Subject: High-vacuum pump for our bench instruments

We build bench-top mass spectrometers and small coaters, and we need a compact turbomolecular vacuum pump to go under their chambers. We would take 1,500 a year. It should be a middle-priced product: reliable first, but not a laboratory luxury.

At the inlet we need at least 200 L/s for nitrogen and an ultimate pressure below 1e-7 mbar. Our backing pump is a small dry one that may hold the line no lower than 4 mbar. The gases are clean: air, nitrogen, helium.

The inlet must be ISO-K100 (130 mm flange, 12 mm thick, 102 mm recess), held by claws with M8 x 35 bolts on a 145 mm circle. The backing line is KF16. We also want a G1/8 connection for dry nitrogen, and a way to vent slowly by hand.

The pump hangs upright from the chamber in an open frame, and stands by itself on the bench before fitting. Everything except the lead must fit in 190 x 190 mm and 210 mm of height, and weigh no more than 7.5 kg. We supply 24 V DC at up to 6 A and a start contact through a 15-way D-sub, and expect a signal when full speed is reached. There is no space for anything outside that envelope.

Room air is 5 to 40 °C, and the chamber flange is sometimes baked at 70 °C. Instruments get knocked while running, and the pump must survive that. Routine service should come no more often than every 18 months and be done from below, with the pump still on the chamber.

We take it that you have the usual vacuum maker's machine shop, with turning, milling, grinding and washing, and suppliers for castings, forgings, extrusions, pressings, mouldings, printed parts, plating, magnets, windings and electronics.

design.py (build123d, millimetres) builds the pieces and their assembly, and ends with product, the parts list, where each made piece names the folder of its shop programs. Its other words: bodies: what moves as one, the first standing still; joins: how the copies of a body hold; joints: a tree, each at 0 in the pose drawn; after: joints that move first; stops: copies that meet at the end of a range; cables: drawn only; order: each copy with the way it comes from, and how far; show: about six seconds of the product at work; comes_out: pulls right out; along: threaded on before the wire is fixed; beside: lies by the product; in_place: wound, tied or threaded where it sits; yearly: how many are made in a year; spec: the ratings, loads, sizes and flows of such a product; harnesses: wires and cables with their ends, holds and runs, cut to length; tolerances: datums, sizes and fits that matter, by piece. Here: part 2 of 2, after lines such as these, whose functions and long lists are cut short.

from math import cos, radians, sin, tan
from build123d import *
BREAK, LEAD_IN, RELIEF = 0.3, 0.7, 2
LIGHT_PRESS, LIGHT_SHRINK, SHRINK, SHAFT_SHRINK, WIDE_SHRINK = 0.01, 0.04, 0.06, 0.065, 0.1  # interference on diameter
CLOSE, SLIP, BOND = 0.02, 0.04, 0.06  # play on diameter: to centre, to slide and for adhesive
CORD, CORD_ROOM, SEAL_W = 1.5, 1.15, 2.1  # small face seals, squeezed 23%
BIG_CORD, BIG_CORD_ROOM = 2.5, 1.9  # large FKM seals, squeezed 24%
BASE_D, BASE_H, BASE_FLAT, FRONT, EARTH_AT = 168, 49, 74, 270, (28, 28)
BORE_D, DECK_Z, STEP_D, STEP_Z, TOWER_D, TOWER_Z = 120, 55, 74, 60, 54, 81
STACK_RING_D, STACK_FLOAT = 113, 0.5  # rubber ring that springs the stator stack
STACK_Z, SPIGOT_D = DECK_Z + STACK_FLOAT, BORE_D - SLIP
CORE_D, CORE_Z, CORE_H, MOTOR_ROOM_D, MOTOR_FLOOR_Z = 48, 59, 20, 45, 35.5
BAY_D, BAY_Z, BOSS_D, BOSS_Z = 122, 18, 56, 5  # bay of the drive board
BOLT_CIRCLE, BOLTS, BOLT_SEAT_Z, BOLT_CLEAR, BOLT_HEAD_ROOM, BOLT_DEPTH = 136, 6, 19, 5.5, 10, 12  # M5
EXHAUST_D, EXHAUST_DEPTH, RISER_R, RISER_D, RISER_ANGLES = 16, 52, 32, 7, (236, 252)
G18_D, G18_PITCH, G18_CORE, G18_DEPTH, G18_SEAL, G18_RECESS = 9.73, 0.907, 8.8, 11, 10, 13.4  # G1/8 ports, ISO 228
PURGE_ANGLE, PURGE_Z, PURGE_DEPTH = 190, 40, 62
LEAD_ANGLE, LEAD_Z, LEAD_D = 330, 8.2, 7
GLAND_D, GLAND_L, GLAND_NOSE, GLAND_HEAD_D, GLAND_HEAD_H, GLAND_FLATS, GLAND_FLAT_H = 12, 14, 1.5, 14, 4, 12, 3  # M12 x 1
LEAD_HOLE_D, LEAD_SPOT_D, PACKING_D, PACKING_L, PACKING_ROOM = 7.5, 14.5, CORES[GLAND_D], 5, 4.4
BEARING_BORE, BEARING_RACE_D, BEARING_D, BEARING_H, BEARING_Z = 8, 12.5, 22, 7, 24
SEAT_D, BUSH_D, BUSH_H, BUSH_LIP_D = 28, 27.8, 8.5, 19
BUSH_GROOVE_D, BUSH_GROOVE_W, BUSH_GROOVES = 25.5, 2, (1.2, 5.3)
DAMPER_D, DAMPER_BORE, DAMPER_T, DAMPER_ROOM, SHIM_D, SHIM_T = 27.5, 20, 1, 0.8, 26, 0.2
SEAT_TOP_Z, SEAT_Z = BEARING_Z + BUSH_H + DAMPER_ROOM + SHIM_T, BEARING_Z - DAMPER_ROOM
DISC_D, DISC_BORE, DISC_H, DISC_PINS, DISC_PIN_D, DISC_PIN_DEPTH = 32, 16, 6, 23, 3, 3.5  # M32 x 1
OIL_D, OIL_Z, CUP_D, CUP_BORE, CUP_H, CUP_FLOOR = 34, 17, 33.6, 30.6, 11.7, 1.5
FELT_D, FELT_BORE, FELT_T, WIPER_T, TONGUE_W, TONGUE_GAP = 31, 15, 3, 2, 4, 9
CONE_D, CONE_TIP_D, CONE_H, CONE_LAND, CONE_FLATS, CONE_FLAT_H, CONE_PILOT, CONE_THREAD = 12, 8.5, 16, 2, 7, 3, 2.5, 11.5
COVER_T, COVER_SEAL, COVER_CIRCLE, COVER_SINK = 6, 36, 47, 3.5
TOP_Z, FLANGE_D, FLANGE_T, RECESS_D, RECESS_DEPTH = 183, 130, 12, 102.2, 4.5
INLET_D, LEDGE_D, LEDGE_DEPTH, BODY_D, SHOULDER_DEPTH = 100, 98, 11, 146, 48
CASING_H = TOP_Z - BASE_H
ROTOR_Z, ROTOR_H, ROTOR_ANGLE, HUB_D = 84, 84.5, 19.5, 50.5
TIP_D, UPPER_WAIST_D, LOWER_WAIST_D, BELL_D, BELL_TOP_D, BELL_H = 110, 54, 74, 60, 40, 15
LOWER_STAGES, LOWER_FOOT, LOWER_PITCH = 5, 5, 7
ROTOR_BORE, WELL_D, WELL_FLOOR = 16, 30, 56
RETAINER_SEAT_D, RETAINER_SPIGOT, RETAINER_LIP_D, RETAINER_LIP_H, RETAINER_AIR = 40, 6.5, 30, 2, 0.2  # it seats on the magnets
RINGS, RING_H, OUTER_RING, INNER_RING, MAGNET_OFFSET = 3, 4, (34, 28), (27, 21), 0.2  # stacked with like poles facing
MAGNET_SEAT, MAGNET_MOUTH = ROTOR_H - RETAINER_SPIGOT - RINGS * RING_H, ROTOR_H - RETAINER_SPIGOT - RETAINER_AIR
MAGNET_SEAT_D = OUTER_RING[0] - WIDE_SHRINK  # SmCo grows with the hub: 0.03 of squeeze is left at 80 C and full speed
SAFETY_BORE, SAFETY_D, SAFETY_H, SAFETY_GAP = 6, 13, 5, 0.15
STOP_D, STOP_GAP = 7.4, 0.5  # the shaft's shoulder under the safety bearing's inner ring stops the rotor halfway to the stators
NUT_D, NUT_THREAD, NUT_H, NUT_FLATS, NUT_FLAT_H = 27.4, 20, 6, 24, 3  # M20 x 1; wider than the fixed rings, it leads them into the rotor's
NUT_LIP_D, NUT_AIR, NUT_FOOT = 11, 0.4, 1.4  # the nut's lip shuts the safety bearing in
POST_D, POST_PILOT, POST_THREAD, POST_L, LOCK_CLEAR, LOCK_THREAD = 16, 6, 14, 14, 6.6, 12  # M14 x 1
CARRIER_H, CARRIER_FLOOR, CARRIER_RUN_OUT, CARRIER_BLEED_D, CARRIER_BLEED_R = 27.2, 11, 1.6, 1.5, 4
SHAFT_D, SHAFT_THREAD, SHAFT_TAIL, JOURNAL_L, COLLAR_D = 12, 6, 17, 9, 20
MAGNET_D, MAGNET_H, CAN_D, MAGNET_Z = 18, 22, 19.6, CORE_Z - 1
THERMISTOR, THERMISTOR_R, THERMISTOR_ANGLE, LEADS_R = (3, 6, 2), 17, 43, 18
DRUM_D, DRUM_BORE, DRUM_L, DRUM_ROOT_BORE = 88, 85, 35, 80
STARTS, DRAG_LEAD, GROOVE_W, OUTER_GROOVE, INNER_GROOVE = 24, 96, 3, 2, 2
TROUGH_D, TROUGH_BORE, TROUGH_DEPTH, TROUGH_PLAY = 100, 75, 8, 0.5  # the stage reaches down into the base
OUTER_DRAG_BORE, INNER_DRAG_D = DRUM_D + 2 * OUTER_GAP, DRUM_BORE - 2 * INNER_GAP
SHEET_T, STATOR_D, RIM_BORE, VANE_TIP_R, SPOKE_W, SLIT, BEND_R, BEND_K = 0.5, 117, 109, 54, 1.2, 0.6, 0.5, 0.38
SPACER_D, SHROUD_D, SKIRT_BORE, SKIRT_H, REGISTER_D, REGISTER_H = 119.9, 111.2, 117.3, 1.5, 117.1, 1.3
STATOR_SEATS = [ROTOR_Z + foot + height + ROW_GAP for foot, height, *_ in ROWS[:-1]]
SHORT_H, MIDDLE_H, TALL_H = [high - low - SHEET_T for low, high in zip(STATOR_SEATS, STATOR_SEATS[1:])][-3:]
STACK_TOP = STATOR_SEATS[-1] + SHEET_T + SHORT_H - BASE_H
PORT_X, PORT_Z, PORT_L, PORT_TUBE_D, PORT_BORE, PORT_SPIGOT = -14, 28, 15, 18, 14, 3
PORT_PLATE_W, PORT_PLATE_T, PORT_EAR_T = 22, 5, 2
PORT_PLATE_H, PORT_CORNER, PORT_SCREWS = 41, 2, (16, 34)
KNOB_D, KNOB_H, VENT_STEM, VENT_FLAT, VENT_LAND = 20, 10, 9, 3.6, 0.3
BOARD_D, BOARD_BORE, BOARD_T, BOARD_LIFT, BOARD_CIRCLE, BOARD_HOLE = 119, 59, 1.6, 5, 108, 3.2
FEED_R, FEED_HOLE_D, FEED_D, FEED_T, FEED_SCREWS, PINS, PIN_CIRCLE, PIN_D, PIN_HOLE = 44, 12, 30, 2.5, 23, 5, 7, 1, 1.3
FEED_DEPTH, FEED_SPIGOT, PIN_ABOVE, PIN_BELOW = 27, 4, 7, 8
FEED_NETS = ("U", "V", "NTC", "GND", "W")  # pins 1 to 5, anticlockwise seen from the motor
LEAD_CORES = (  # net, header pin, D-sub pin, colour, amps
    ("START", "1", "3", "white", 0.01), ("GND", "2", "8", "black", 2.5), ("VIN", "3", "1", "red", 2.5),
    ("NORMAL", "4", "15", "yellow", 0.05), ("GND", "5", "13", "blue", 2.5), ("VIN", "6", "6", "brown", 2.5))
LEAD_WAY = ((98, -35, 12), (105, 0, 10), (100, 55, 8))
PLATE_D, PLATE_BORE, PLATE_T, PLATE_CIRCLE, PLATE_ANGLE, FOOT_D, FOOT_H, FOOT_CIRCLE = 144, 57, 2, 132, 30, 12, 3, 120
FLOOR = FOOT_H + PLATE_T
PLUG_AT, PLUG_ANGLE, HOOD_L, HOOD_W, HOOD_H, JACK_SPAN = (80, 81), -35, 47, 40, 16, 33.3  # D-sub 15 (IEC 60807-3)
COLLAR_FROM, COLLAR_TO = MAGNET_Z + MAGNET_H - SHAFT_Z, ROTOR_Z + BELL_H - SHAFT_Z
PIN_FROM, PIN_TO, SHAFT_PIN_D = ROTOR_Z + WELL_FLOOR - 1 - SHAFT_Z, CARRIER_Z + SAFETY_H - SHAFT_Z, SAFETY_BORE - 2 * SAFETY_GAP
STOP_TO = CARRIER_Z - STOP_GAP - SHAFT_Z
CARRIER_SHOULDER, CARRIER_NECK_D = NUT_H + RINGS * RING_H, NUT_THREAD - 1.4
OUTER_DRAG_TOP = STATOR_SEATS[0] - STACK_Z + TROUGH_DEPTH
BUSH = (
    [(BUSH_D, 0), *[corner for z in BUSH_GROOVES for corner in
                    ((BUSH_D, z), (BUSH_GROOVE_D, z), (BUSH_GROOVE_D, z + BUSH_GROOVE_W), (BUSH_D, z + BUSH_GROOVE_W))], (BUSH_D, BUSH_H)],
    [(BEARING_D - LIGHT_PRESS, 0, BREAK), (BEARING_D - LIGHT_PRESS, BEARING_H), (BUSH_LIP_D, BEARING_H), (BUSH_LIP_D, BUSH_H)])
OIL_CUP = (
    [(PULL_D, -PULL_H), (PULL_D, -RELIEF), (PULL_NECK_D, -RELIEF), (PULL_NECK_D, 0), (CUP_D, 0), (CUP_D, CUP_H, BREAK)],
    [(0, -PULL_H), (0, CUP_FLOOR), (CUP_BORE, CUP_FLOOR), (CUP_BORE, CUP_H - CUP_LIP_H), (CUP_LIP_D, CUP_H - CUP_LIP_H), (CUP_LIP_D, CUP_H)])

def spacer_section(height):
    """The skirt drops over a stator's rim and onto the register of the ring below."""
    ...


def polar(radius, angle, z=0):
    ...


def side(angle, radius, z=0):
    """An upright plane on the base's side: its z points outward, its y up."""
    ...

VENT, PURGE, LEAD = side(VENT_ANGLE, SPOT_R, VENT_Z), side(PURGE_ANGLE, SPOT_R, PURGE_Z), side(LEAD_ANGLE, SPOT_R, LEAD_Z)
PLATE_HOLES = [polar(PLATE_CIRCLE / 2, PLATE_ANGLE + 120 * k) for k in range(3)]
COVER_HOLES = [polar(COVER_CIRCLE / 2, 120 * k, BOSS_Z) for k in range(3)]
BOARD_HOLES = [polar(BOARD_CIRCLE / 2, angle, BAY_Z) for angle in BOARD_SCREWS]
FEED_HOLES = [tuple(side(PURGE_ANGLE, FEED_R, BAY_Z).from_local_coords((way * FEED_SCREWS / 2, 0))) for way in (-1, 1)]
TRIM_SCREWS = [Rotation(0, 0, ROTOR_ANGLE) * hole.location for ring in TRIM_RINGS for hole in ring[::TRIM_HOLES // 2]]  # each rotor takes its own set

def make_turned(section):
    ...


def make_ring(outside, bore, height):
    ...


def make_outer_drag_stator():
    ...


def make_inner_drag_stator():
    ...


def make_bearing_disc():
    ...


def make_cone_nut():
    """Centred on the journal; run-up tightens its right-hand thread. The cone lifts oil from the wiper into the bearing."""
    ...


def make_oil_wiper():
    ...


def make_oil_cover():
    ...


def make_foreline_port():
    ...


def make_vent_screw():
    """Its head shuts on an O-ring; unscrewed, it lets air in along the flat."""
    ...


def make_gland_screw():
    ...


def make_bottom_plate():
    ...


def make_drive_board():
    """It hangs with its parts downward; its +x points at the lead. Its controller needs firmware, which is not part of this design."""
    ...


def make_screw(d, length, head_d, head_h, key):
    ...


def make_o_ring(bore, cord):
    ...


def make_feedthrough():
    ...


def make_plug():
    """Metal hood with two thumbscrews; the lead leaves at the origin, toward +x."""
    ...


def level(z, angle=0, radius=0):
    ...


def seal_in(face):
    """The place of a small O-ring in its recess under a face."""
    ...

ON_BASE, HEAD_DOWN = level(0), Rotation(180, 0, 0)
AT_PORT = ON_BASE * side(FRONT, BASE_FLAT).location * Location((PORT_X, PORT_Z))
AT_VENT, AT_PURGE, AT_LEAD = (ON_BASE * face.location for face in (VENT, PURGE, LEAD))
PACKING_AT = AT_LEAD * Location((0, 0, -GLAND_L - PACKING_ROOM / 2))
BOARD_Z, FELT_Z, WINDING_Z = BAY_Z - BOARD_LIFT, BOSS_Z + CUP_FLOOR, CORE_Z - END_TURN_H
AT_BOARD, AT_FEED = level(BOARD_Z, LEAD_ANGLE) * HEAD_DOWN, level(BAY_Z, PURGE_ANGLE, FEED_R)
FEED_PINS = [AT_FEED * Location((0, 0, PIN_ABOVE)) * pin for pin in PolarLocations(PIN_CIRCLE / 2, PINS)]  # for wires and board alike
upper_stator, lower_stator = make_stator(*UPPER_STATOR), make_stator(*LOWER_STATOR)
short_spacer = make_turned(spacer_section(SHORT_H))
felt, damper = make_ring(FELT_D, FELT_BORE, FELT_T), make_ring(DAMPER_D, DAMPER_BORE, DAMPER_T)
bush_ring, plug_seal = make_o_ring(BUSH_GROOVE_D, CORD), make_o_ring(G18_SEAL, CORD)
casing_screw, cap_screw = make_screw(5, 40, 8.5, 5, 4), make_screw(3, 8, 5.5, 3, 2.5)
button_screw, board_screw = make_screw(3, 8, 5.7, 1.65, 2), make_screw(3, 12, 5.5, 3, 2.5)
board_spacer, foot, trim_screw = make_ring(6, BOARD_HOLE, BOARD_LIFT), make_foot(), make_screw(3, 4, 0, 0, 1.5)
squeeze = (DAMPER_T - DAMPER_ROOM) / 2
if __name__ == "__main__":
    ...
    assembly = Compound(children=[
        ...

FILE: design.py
        level(STACK_Z - TROUGH_DEPTH) * make_outer_drag_stator(),  # Outer drag stator-1
        level(DECK_Z - TROUGH_DEPTH) * make_inner_drag_stator(),  # Inner drag stator-1
        *[level(z, 90 * k + turn) * lower_stator for k, z in enumerate(STATOR_SEATS[:LOWER_STAGES]) for turn in (0, 180)],  # Lower stator
        *[level(z, 90 * k + turn) * upper_stator for k, z in enumerate(STATOR_SEATS[LOWER_STAGES:]) for turn in (0, 180)],  # Upper stator
        *[level(z + SHEET_T) * short_spacer for z in (*STATOR_SEATS[:-3], STATOR_SEATS[-1])],  # Short spacer
        level(STATOR_SEATS[-3] + SHEET_T) * make_turned(spacer_section(MIDDLE_H)),  # Middle spacer-1
        level(STATOR_SEATS[-2] + SHEET_T) * make_turned(spacer_section(TALL_H)),  # Tall spacer-1
        level(BEARING_Z) * make_ring(BEARING_RACE_D, BEARING_BORE, BEARING_H),  # Bearing inner ring-1
        level(BEARING_Z) * make_ring(BEARING_D, BEARING_RACE_D + 0.1, BEARING_H),  # Bearing outer ring-1
        level(BEARING_Z) * make_turned(BUSH),  # Bearing bush-1
        *[level(BEARING_Z + z + BUSH_GROOVE_W / 2) * bush_ring for z in BUSH_GROOVES],  # Damping ring
        *[level(z - squeeze) * damper for z in (BEARING_Z + BUSH_H, SEAT_Z)],  # Damping washer
        level(SEAT_TOP_Z - SHIM_T) * make_ring(SHIM_D, BUSH_LIP_D, SHIM_T),  # Shim-1
        level(SEAT_Z - DISC_H) * make_bearing_disc(),  # Bearing disc-1
        level(BEARING_Z) * make_cone_nut(),  # Cone nut-1
        level(BOSS_Z) * make_turned(OIL_CUP),  # Oil cup-1
        *[level(FELT_Z + z) * felt for z in (0, FELT_T, 2 * FELT_T + WIPER_T)],  # Oil felt
        level(FELT_Z + 2 * FELT_T) * make_oil_wiper(),  # Oil wiper-1
        level(BOSS_Z) * make_oil_cover(),  # Oil cover-1
        seal_in(level(BOSS_Z)) * make_o_ring(COVER_SEAL, CORD),  # Cover seal-1
        *[level(COVER_SINK - COVER_T) * Location(hole) * HEAD_DOWN * cap_screw for hole in COVER_HOLES],  # Cover screw
        AT_PORT * make_foreline_port(),  # Foreline port-1
        seal_in(AT_PORT) * make_o_ring(EXHAUST_D, CORD),  # Port seal-1
        *[AT_PORT * hole * Location((0, 0, PORT_EAR_T)) * cap_screw for hole in GridLocations(*PORT_SCREWS, 2, 2)],  # Port screw
        ON_BASE * side(FRONT, BASE_FLAT).location * Location(EARTH_AT) * make_screw(4, 8, 7.6, 2.2, 2.5),  # Earth screw-1
        AT_VENT * make_vent_screw(),  # Vent screw-1
        AT_PURGE * make_screw(G18_D, 8, 17, 3, 5),  # Purge plug-1
        *[seal_in(place) * plug_seal for place in (AT_VENT, AT_PURGE)],  # Plug seal
        AT_FEED * make_feedthrough(),  # Feedthrough-1
        seal_in(AT_FEED * HEAD_DOWN) * make_o_ring(FEED_HOLE_D, CORD),  # Feedthrough seal-1
        *[level(-FEED_T) * Location(hole) * HEAD_DOWN * button_screw for hole in FEED_HOLES],  # Feedthrough screw
        AT_BOARD * make_drive_board(),  # Drive board-1
        *[level(-BOARD_LIFT) * Location(hole) * board_spacer for hole in BOARD_HOLES],  # Board spacer
        *[level(-BOARD_LIFT - BOARD_T) * Location(hole) * HEAD_DOWN * board_screw for hole in BOARD_HOLES],  # Board screw
        level(-PLATE_T) * make_bottom_plate(),  # Bottom plate-1
        *[level(-PLATE_T) * Location(hole) * HEAD_DOWN * button_screw for hole in PLATE_HOLES],  # Plate screw
        *[level(-PLATE_T, 45 + 90 * k, FOOT_CIRCLE / 2) * foot for k in range(4)],  # Foot
        PACKING_AT * Location((0, 0, -PACKING_L / 2)) * make_ring(PACKING_D, LEAD_D, PACKING_L),  # Gland packing-1
        AT_LEAD * make_gland_screw(),  # Gland screw-1
        Location((*PLUG_AT, HOOD_H / 2), (0, 0, PLUG_ANGLE)) * make_plug(),  # Plug-1
    ])


def made(folder, material, finish):
    return {"folder": folder, "material": material, "finish": finish}


def thread(male, d, pitch, start, end):
    return {"male": male, "d": d, "pitch": pitch, "from": [0, 0, start], "to": [0, 0, end]}


def seal(bore, cord):
    return {"bought": f"ORING {bore}x{cord}", "material": "rubber FKM"}


def copies(name, count):
    return [f"{name}-{k + 1}" for k in range(count)]


def put(way, travel, *steps):
    """One step of the order for each name, or list of names."""
    return [{"put": step if isinstance(step, list) else [step], "from": way, "travel": travel} for step in steps]


def stage(stator, k, spacer):
    """Two halves slide in from opposite sides, and a spacer drops over their rims."""
    return [*put(polar(1, 90 * k + 90), 70, f"{stator}-{2 * k + 1}"), *put(polar(1, 90 * k - 90), 70, f"{stator}-{2 * k + 2}"), *put(ABOVE, 90, spacer)]


def in_purge(radius, z, turn=0):
    return polar(radius, PURGE_ANGLE + turn, FLOOR + z)


def to_pin(net, start, wire, amps):
    return [net, start, f"pins.{FEED_NETS.index(net) + 1}", wire, amps]


def fits(*seats, stack=None):
    """ISO 286 bands on the sizes as drawn, each (diameter, height, band); stack: two faces (diameter, height) held to 0.03, for the stator stack or the rotor's stop."""
    drawing = {"general": "ISO 2768-fH", "features": [{"at": [d / 2, 0, z], "size": band, "ra": 0.8} for d, z, band in seats]}
    if stack:
        datum, face = (polar(d / 2, 30, z) for d, z in stack)
        drawing["datums"] = [datum]
        drawing["features"].append({"at": face, "place": 0.03})
    return drawing


def spacer_fits(height):
    return fits((SPACER_D, 2, "h8"), (SKIRT_BORE, -SKIRT_H / 2, "H9"), (REGISTER_D, height - REGISTER_H / 2, "h9"), stack=((RIM_D, 0), (RIM_D, height)))


RIM_D, CREST_Z = (SHROUD_D + REGISTER_D) / 2, 4.5 * DRAG_LEAD / STARTS - GROOVE_W
ABOVE, BELOW = [0, 0, 1], [0, 0, -1]
FORELINE = (AT_PORT * Location((0, 0, PORT_L - 4))).position
AL, STRONG_AL, STAINLESS = "aluminium 6061-T6", "aluminium 7075-T6", "stainless steel 304"
MAIN_BEARING = {"bought": "hybrid ball bearing 608, 8 x 22 x 7, P4, open, Si3N4 balls, PAI cage, for vacuum oil, 90,000 rpm", "material": "bearing steel 100Cr6", "finish": "steel"}
product = {
    "name": "Turbomolecular vacuum pump DN100",
    "yearly": 1500,
    "pieces": {
        "Base": made("base", AL, "aluminium") | {"threads": [
            thread(False, DISC_D, 1, OIL_Z, SEAT_Z),
            *[{"male": False, "d": d, "pitch": pitch, "from": face.origin, "to": face.offset(-depth).origin} for face, d, pitch, depth in (
                (VENT, G18_D, G18_PITCH, G18_DEPTH), (PURGE, G18_D, G18_PITCH, G18_DEPTH), (LEAD, GLAND_D, 1, GLAND_L))]]},
        "Casing": made("casing", AL, "aluminium"),
        "Spider": made("spider", STRONG_AL, "nickel") | {"threads": [thread(True, POST_THREAD, 1, -POST_L, -POST_PILOT - RELIEF)]},
        "Magnet carrier": made("magnet_carrier", "stainless steel 316", "stainless steel") | {"threads": [
            thread(False, POST_THREAD, 1, CARRIER_H - POST_PILOT, CARRIER_FLOOR + CARRIER_RUN_OUT), thread(True, NUT_THREAD, 1, 0, NUT_H)]},
        "Magnet nut": made("magnet_nut", STRONG_AL, "aluminium") | {"threads": [thread(False, NUT_THREAD, 1, RELIEF - NUT_AIR, NUT_H)]},
        "Rotor": made("rotor", STRONG_AL, "aluminium"),
        "Shaft": made("shaft", "alloy steel 42CrMo4", "steel") | {"threads": [thread(True, SHAFT_THREAD, 1, -SHAFT_TAIL, -JOURNAL_L - RELIEF)]},
        "Magnet retainer": made("magnet_retainer", STRONG_AL, "aluminium"),
        "Magnet sleeve": made("magnet_sleeve", "stainless steel 316", "stainless steel"),
        "Motor core": made("motor_core", "electrical steel NO20", "steel"),
        "Motor winding": made("motor_winding", "copper winding", "copper"),
        "Outer drag stator": made("outer_drag_stator", AL, "aluminium"),
        "Inner drag stator": made("inner_drag_stator", AL, "aluminium"),
        "Lower stator": made("lower_stator", "aluminium 5052-H32", "aluminium"),
        "Upper stator": made("upper_stator", "aluminium 5052-H32", "aluminium"),
        "Short spacer": made("short_spacer", AL, "aluminium"),
        "Middle spacer": made("middle_spacer", AL, "aluminium"),
        "Tall spacer": made("tall_spacer", AL, "aluminium"),
        "Bearing bush": made("bearing_bush", STAINLESS, "stainless steel"),
        "Damping washer": made("damping_washer", "silicone", "black rubber"),  # fluorosilicone, 50 Shore A
        "Bearing disc": made("bearing_disc", STAINLESS, "stainless steel") | {"threads": [thread(True, DISC_D, 1, 0, DISC_H)]},
        "Cone nut": made("cone_nut", STAINLESS, "stainless steel") | {"threads": [thread(False, SHAFT_THREAD, 1, -CONE_PILOT, -CONE_THREAD)]},
        "Oil cup": made("oil_cup", "acetal (POM)", "white plastic"),
        "Oil felt": made("oil_felt", "felt", "white felt"),  # soaked in pump oil
        "Oil wiper": made("oil_wiper", "felt", "white felt"),
        "Oil cover": made("oil_cover", AL, "aluminium"),
        "Foreline port": made("foreline_port", STAINLESS, "stainless steel"),
        "Vent screw": made("vent_screw", AL, "black anodised aluminium") | {"threads": [thread(True, G18_D, G18_PITCH, -VENT_STEM, -RELIEF)]},
        "Drive board": made("drive_board", "FR4", "green"),
        "Bottom plate": made("bottom_plate", "aluminium 5052-H32", "aluminium"),
        "Gland screw": made("gland_screw", STAINLESS, "stainless steel") | {"threads": [thread(True, GLAND_D, 1, GLAND_NOSE - GLAND_L, -RELIEF)]},
        "Fixed magnet": {"bought": "NdFeB N35UH ring magnet 27 x 21 x 4, axial, bore ground to H7, height +-0.05", "material": "magnet NdFeB", "finish": "nickel", "grams": 7},
        "Rotor magnet": {"bought": "Sm2Co17 ring magnet 34 x 28 x 4, axial, ground to js5, height +-0.05", "material": "magnet SmCo", "finish": "steel", "grams": 10},
        "Motor magnet": {"bought": "SmCo ring magnet 18 x 12 x 22, diametral, ground to h6 and H7", "material": "magnet SmCo", "finish": "steel", "grams": 26},
        "Bearing inner ring": MAIN_BEARING | {"grams": 3},
        "Bearing outer ring": MAIN_BEARING | {"grams": 7},
        "Safety bearing": {"bought": "hybrid ball bearing 686, 6 x 13 x 5, P5, stainless rings, full complement of Si3N4 balls, dry",
                           "material": "stainless steel 440C", "finish": "steel", "grams": 2},  # it turns only when the shaft touches it
        "Shim": {"bought": "shim DIN 988 19 x 26 x 0.2", "material": "spring steel", "finish": "steel", "grams": 0.4},
        "Thermistor": {"bought": "NTC thermistor 10k", "finish": "black plastic", "grams": 0.3},
        "Feedthrough": {"bought": "flanged hermetic feedthrough, 5 glass-sealed pins with PTFE leads, 8 A", "finish": "stainless steel", "grams": 17},
        "Purge plug": {"bought": "G1/8 flanged blanking plug, stainless", "material": STAINLESS, "finish": "stainless steel", "grams": 9,
                       "threads": [thread(True, G18_D, G18_PITCH, 0, -8)]},
        "Gland packing": {"bought": "cable gland insert 11 x 7 x 5", "material": "rubber NBR", "finish": "black rubber", "grams": 0.4},
        "Plug": {"bought": "D-sub 15 plug with metal hood and thumbscrews", "finish": "nickel", "grams": 60},
        "Board spacer": {"bought": "spacer 6 x 3.2 x 5", "material": AL, "finish": "aluminium", "grams": 0.3},
        "Casing seal": seal(BORE_D, BIG_CORD),
        "Stack ring": seal(STACK_RING_D, BIG_CORD),
        "Damping ring": seal(BUSH_GROOVE_D, CORD) | {"material": "silicone"},  # fluorosilicone, 50 Shore A
        "Cover seal": seal(COVER_SEAL, CORD),
        "Port seal": seal(EXHAUST_D, CORD),
        "Plug seal": seal(G18_SEAL, CORD),
        "Feedthrough seal": seal(FEED_HOLE_D, CORD),
        "Casing screw": {"bought": "ISO4762 M5x40"},
        "Lock screw": {"bought": "ISO4026 M6x20", "material": STAINLESS},
        "Balancing screw": {"bought": "ISO4026 M3x4", "material": STAINLESS},  # set in vacuum-grade thread lock
        "Earth screw": {"bought": "ISO7380 M4x8", "material": STAINLESS, "finish": "stainless steel"},
        "Cover screw": {"bought": "ISO4762 M3x8"},
        "Port screw": {"bought": "ISO4762 M3x8"},
        "Board screw": {"bought": "ISO4762 M3x12"},
        "Feedthrough screw": {"bought": "ISO7380 M3x8"},
        "Plate screw": {"bought": "ISO7380 M3x8"},
        "Foot": {"bought": "FOOT 12x3"}},
    "bodies": {
        "housing": ["Base-1"],  # with the magnet carrier, which the works turns up to 1 mm either way and then locks
        "rotor": ["Rotor-1", "Shaft-1", *copies("Rotor magnet", RINGS), "Magnet retainer-1", "Motor magnet-1", "Magnet sleeve-1",
                  "Bearing inner ring-1", "Cone nut-1", *copies("Balancing screw", len(TRIM_SCREWS))],
        "vent screw": ["Vent screw-1"]},
    "joins": [
        *[[piece, "Rotor-1", "press"] for piece in ("Shaft-1", *copies("Rotor magnet", RINGS), "Magnet retainer-1")],  # shrink fits
        ["Spider-1", "Casing-1", "press"], ["Inner drag stator-1", "Base-1", "press"],  # shrink fits
        ["Motor magnet-1", "Shaft-1", "glue"], ["Motor magnet-1", "Magnet sleeve-1", "press"],
        ["Safety bearing-1", "Magnet carrier-1", "press"], ["Bearing outer ring-1", "Bearing bush-1", "press"],
        ["Motor winding-1", "Motor core-1", "glue"],  # held by its impregnating resin
        ["Motor core-1", "Base-1", "glue"], ["Thermistor-1", "Motor winding-1", "glue"], ["Feedthrough-1", "Drive board-1", "solder"],
        *[[foot, "Bottom plate-1", "glue"] for foot in copies("Foot", 4)]],
    "joints": [
        # The rotor's upper end floats in the magnets, 0.15 off the safety bearing
        {"name": "rotor", "type": "hinge", "on": "housing", "moves": "rotor", "at": [0, 0, FLOOR + BEARING_Z + BEARING_H / 2], "axis": BELOW},
        {"name": "vent", "type": "screw", "on": "housing", "moves": "vent screw", "at": AT_VENT.position, "axis": VENT.z_dir,
         "pitch": G18_PITCH, "range": [0, 3600], "comes_out": True}],
    "stops": [{"joint": "vent", "at": 0, "between": ["Vent screw-1", "Base-1"]}],
    "order": [
        {"group": "magnet", "steps": [{"put": ["Motor magnet-1"]}, *put(BELOW, 30, "Magnet sleeve-1")]},  # the sleeve, at 250 C, drops on with 0.03 of play
        # The rotor is warmed to 135 C, never more, for an hour at most. The shaft, and the rings clamped on a mandrel, are chilled over
        # liquid nitrogen: shaft, rings and retainer then enter with 0.01, 0.03 and 0.03 of play at least.
        {"group": "rotor", "steps": [
            {"put": ["Rotor-1"]}, *put(BELOW, 120, "Shaft-1"), *put(ABOVE, 30, *copies("Rotor magnet", RINGS), "Magnet retainer-1"),
            *put(BELOW, 80, "@magnet"),
            # The whole is spun and trimmed in both planes to 0.2 g mm, by the screws' holes and depths
            *[put(Plane(hole).z_dir, 35, f"Balancing screw-{k + 1}")[0] for k, hole in enumerate(TRIM_SCREWS)]]},
        {"group": "motor", "steps": [{"put": ["Motor core-1"]}, {"put": ["Motor winding-1"], "in_place": "wound"}, *put(BELOW, 10, "Thermistor-1")]},
        {"group": "bearing", "steps": [
            {"put": ["Bearing bush-1"]}, *put(BELOW, 15, ["Bearing inner ring-1", "Bearing outer ring-1"], "Damping ring-1"),
            *put(ABOVE, 15, "Damping ring-2")]},
        {"group": "spider", "steps": [
            {"put": ["Magnet carrier-1"]}, *put(BELOW, 30, *copies("Fixed magnet", RINGS)[::-1], "Safety bearing-1", "Magnet nut-1"),
            *put(ABOVE, 30, "Spider-1")]},
        {"group": "casing", "steps": [{"put": ["Casing-1"]}, *put(ABOVE, 50, "@spider")]},  # the bare casing is warmed to 90 C
        {"group": "cartridge", "steps": [{"put": ["Oil cup-1"]}, *put(ABOVE, 20, "Oil felt-1", "Oil felt-2", "Oil wiper-1", "Oil felt-3")]},
        {"put": ["Base-1"]},
        *put(BELOW, 50, "Feedthrough seal-1", "Feedthrough-1", copies("Feedthrough screw", 2)),
        *put(ABOVE, 50, "@motor"),
        *put(BELOW, 50, "Shim-1", "Damping washer-1", "@bearing", "Damping washer-2", "Bearing disc-1"),
        *put(ABOVE, 90, "Inner drag stator-1", "Casing seal-1", "Stack ring-1", "Outer drag stator-1", "@rotor"),
        *put(BELOW, 40, "Cone nut-1"),
        *[step for k, spacer in enumerate([*copies("Short spacer", LOWER_STAGES - 1), "Middle spacer-1"]) for step in stage("Lower stator", k, spacer)],
        *stage("Upper stator", 0, "Tall spacer-1"), *stage("Upper stator", 1, f"Short spacer-{LOWER_STAGES}"),
        *put(ABOVE, 140, "@casing"),  # the stack guides it, and so the magnets
        *put(BELOW, 70, copies("Casing screw", BOLTS)),
        *put(ABOVE, 50, "Lock screw-1"),
        *put(BELOW, 30, "@cartridge", "Cover seal-1", "Oil cover-1", copies("Cover screw", 3)),
        *put(polar(1, FRONT), 30, "Port seal-1", "Foreline port-1", copies("Port screw", 4), "Earth screw-1"),
        *put(VENT.z_dir, 20, "Plug seal-1", "Vent screw-1"),
        *put(PURGE.z_dir, 20, "Plug seal-2", "Purge plug-1"),
        *put(BELOW, 40, copies("Board spacer", len(BOARD_HOLES)), "Drive board-1", copies("Board screw", len(BOARD_HOLES))),
        *put(LEAD.z_dir, 25, "Gland packing-1"),
        *put(ABOVE, 30, "Plug-1"),
        *put(LEAD.z_dir, 25, "Gland screw-1"),  # it comes threaded on the lead, and is run down once that is in
        *put(BELOW, 20, "Bottom plate-1", copies("Plate screw", 3), copies("Foot", 4))],
    "harnesses": [
        {"name": "Motor", "after": "Feedthrough-1",
         "ends": {"coil": {"on": "Motor winding-1", "by": "solder", "at": in_purge(LEADS_R, WINDING_Z, 180), "out": BELOW, "row": PURGE.x_dir, "pitch": 3},
                  "ntc": {"on": "Thermistor-1", "by": "solder", "at": polar(THERMISTOR_R, THERMISTOR_ANGLE, FLOOR + WINDING_Z - THERMISTOR[2]),
                          "out": BELOW, "row": polar(1, THERMISTOR_ANGLE + 90), "pitch": 2.5},
                  "pins": {"on": "Feedthrough-1", "by": "lead", "at": in_purge(FEED_R, BAY_Z + PIN_ABOVE), "out": ABOVE,
                           "pins": {str(k + 1): pin.position for k, pin in enumerate(FEED_PINS)}}},
         "holds": {"mouth": {"at": in_purge(MOTOR_ROOM_D / 2 + 4, PURGE_Z), "along": PURGE.z_dir}},
         "runs": [{"via": ["pins", 27, "mouth"], "cover": "sleeve"},  # PTFE, over the edge where the drillings cross
                  ["mouth", 80, *[in_purge(LEADS_R + 1, PURGE_Z - 1, turn) for turn in (40, 90, 140)], "coil"],
                  ["mouth", 70, *[in_purge(LEADS_R + 1, PURGE_Z - 1, turn) for turn in (-40, -75, -110)], "ntc"]],
         "wires": [to_pin("W", "coil.1", "AWG18 PTFE blue", 4.1), to_pin("U", "coil.2", "AWG18 PTFE red", 4.1), to_pin("V", "coil.3", "AWG18 PTFE yellow", 4.1),
                   to_pin("NTC", "ntc.1", "AWG28 PTFE white", 0.01), to_pin("GND", "ntc.2", "AWG28 PTFE black", 0.01)]},
        {"name": "Lead", "after": "Plug-1",
         "ends": {"drive": {"board": "Drive board-1", "ref": "J1", "fitted_in_place": True},
                  "plug": {"on": "Plug-1", "drawn": "Plug-1", "by": "D-sub 15", "at": [*PLUG_AT, HOOD_H / 2], "out": polar(1, PLUG_ANGLE)}},
         "holds": {"gland": {"by": "Gland packing-1", "at": PACKING_AT.position, "along": LEAD.z_dir, "after": "Gland screw-1"}},
         "runs": [["drive", 14, "gland", 180, *LEAD_WAY, "plug"]],
         "cables": [{"kind": "6x0.5 black PUR cable", "d": LEAD_D, "from": "drive", "to": "plug", "cores": LEAD_CORES}]}],
    "show": [{"move": {"rotor": 360}, "seconds": 1.5}, {"move": {"rotor": 1800}, "seconds": 3, "steady": True},
             {"move": {"vent": 540}, "seconds": 1}, {"move": {"vent": 0}, "seconds": 1}],
    "beside": ["Plug-1"],
    "tolerances": {
        "Base": fits((SPIGOT_D, BASE_H + 3, "h6"), (STEP_D + WIDE_SHRINK, DECK_Z + 2, "h6"), (SEAT_D, BEARING_Z + 4, "H7"), (CORE_D, CORE_Z + 9, "H7"),
                     stack=((BOLT_CIRCLE, BASE_H), (REGISTER_D, STACK_Z - BIG_CORD_ROOM))),
        "Casing": fits((BORE_D, 10, "H6"), (INLET_D, CASING_H - LEDGE_DEPTH + 2, "H6"), stack=((BOLT_CIRCLE, 0), (RIM_D, STACK_TOP))),
        "Short spacer": spacer_fits(SHORT_H),
        "Middle spacer": spacer_fits(MIDDLE_H),
        "Tall spacer": spacer_fits(TALL_H),
        "Spider": fits((INLET_D + WIDE_SHRINK, 2, "h6"), (POST_D - SLIP, -2, "h7")),
        "Magnet carrier": fits((SAFETY_D - LIGHT_PRESS, 2, "JS6"), (POST_D, CARRIER_H - 2, "H7"), (INNER_RING[1] - CLOSE, CARRIER_SHOULDER - 2, "h6"),
                               stack=((sum(INNER_RING) / 2, CARRIER_SHOULDER), (SAFETY_D - 1, SAFETY_H))),
        "Rotor": fits((ROTOR_BORE, BELL_H + 20, "H6"), (MAGNET_SEAT_D, MAGNET_SEAT + 6, "JS6"), (RETAINER_SEAT_D, ROTOR_H - 3, "H6"),
                      (DRUM_D, -DRUM_L / 2, "h7"), (DRUM_BORE, -DRUM_L / 2, "H7"),
                      stack=((COLLAR_D, BELL_H), (WELL_D + 2, MAGNET_SEAT))),
        "Magnet retainer": fits((RETAINER_SEAT_D + SHRINK, -3, "h6")),
        "Magnet sleeve": fits((MAGNET_D - LIGHT_SHRINK, MAGNET_H / 2, "H6")),
        "Shaft": fits((BEARING_BORE, -2, "js5"), (ROTOR_BORE + SHAFT_SHRINK, COLLAR_TO + 20, "h5"), (SHAFT_D - BOND, COLLAR_FROM - 10, "h6"),
                      (SHAFT_PIN_D, PIN_TO - 2, "h6"), stack=((COLLAR_D - 2, COLLAR_TO), ((SHAFT_PIN_D + STOP_D) / 2, STOP_TO))),
        "Cone nut": fits((BEARING_BORE + CLOSE, -CONE_PILOT / 2, "H7")),
        "Bearing bush": fits((BEARING_D - LIGHT_PRESS, 3, "H6"), (BUSH_D, BUSH_H / 2, "js7")),
        "Outer drag stator": fits((SPIGOT_D, 10, "h6"), (OUTER_DRAG_BORE, CREST_Z, "H8"), (REGISTER_D, OUTER_DRAG_TOP - REGISTER_H / 2, "h9"),
                                  stack=((RIM_D, TROUGH_DEPTH), (RIM_D, OUTER_DRAG_TOP))),
        "Inner drag stator": fits((STEP_D, TROUGH_DEPTH + 3, "H6"), (INNER_DRAG_D, CREST_Z, "h8"))},
    "spec": {
        "mates": [["Casing-1", "ISO-K100 flange", [0, 0, FLOOR + TOP_Z], ABOVE],
                  ["Foreline port-1", "KF16 flange", [PORT_X, -BASE_FLAT - PORT_L, FLOOR + PORT_Z], [0, -1, 0]]],
        "vacuum": ["Casing-1", "Base-1"], "mbar": 6e-8, "bake_c": 80, "rpm": 60000, "grams": 6500,
        "volts": 24, "watts": 120,  # at most, during run-up; about 20 W at ultimate pressure
        "flows": [{"of": "nitrogen", "in": polar(INLET_D / 3, 60, FLOOR + TOP_Z - 2), "out": FORELINE},
                  {"of": "air", "in": (AT_VENT * Location((0, KNOB_D / 2 + 0.5, 0.5))).position, "out": FORELINE, "open": {"vent": 1080}, "shut": {"vent": 0}}]},
}
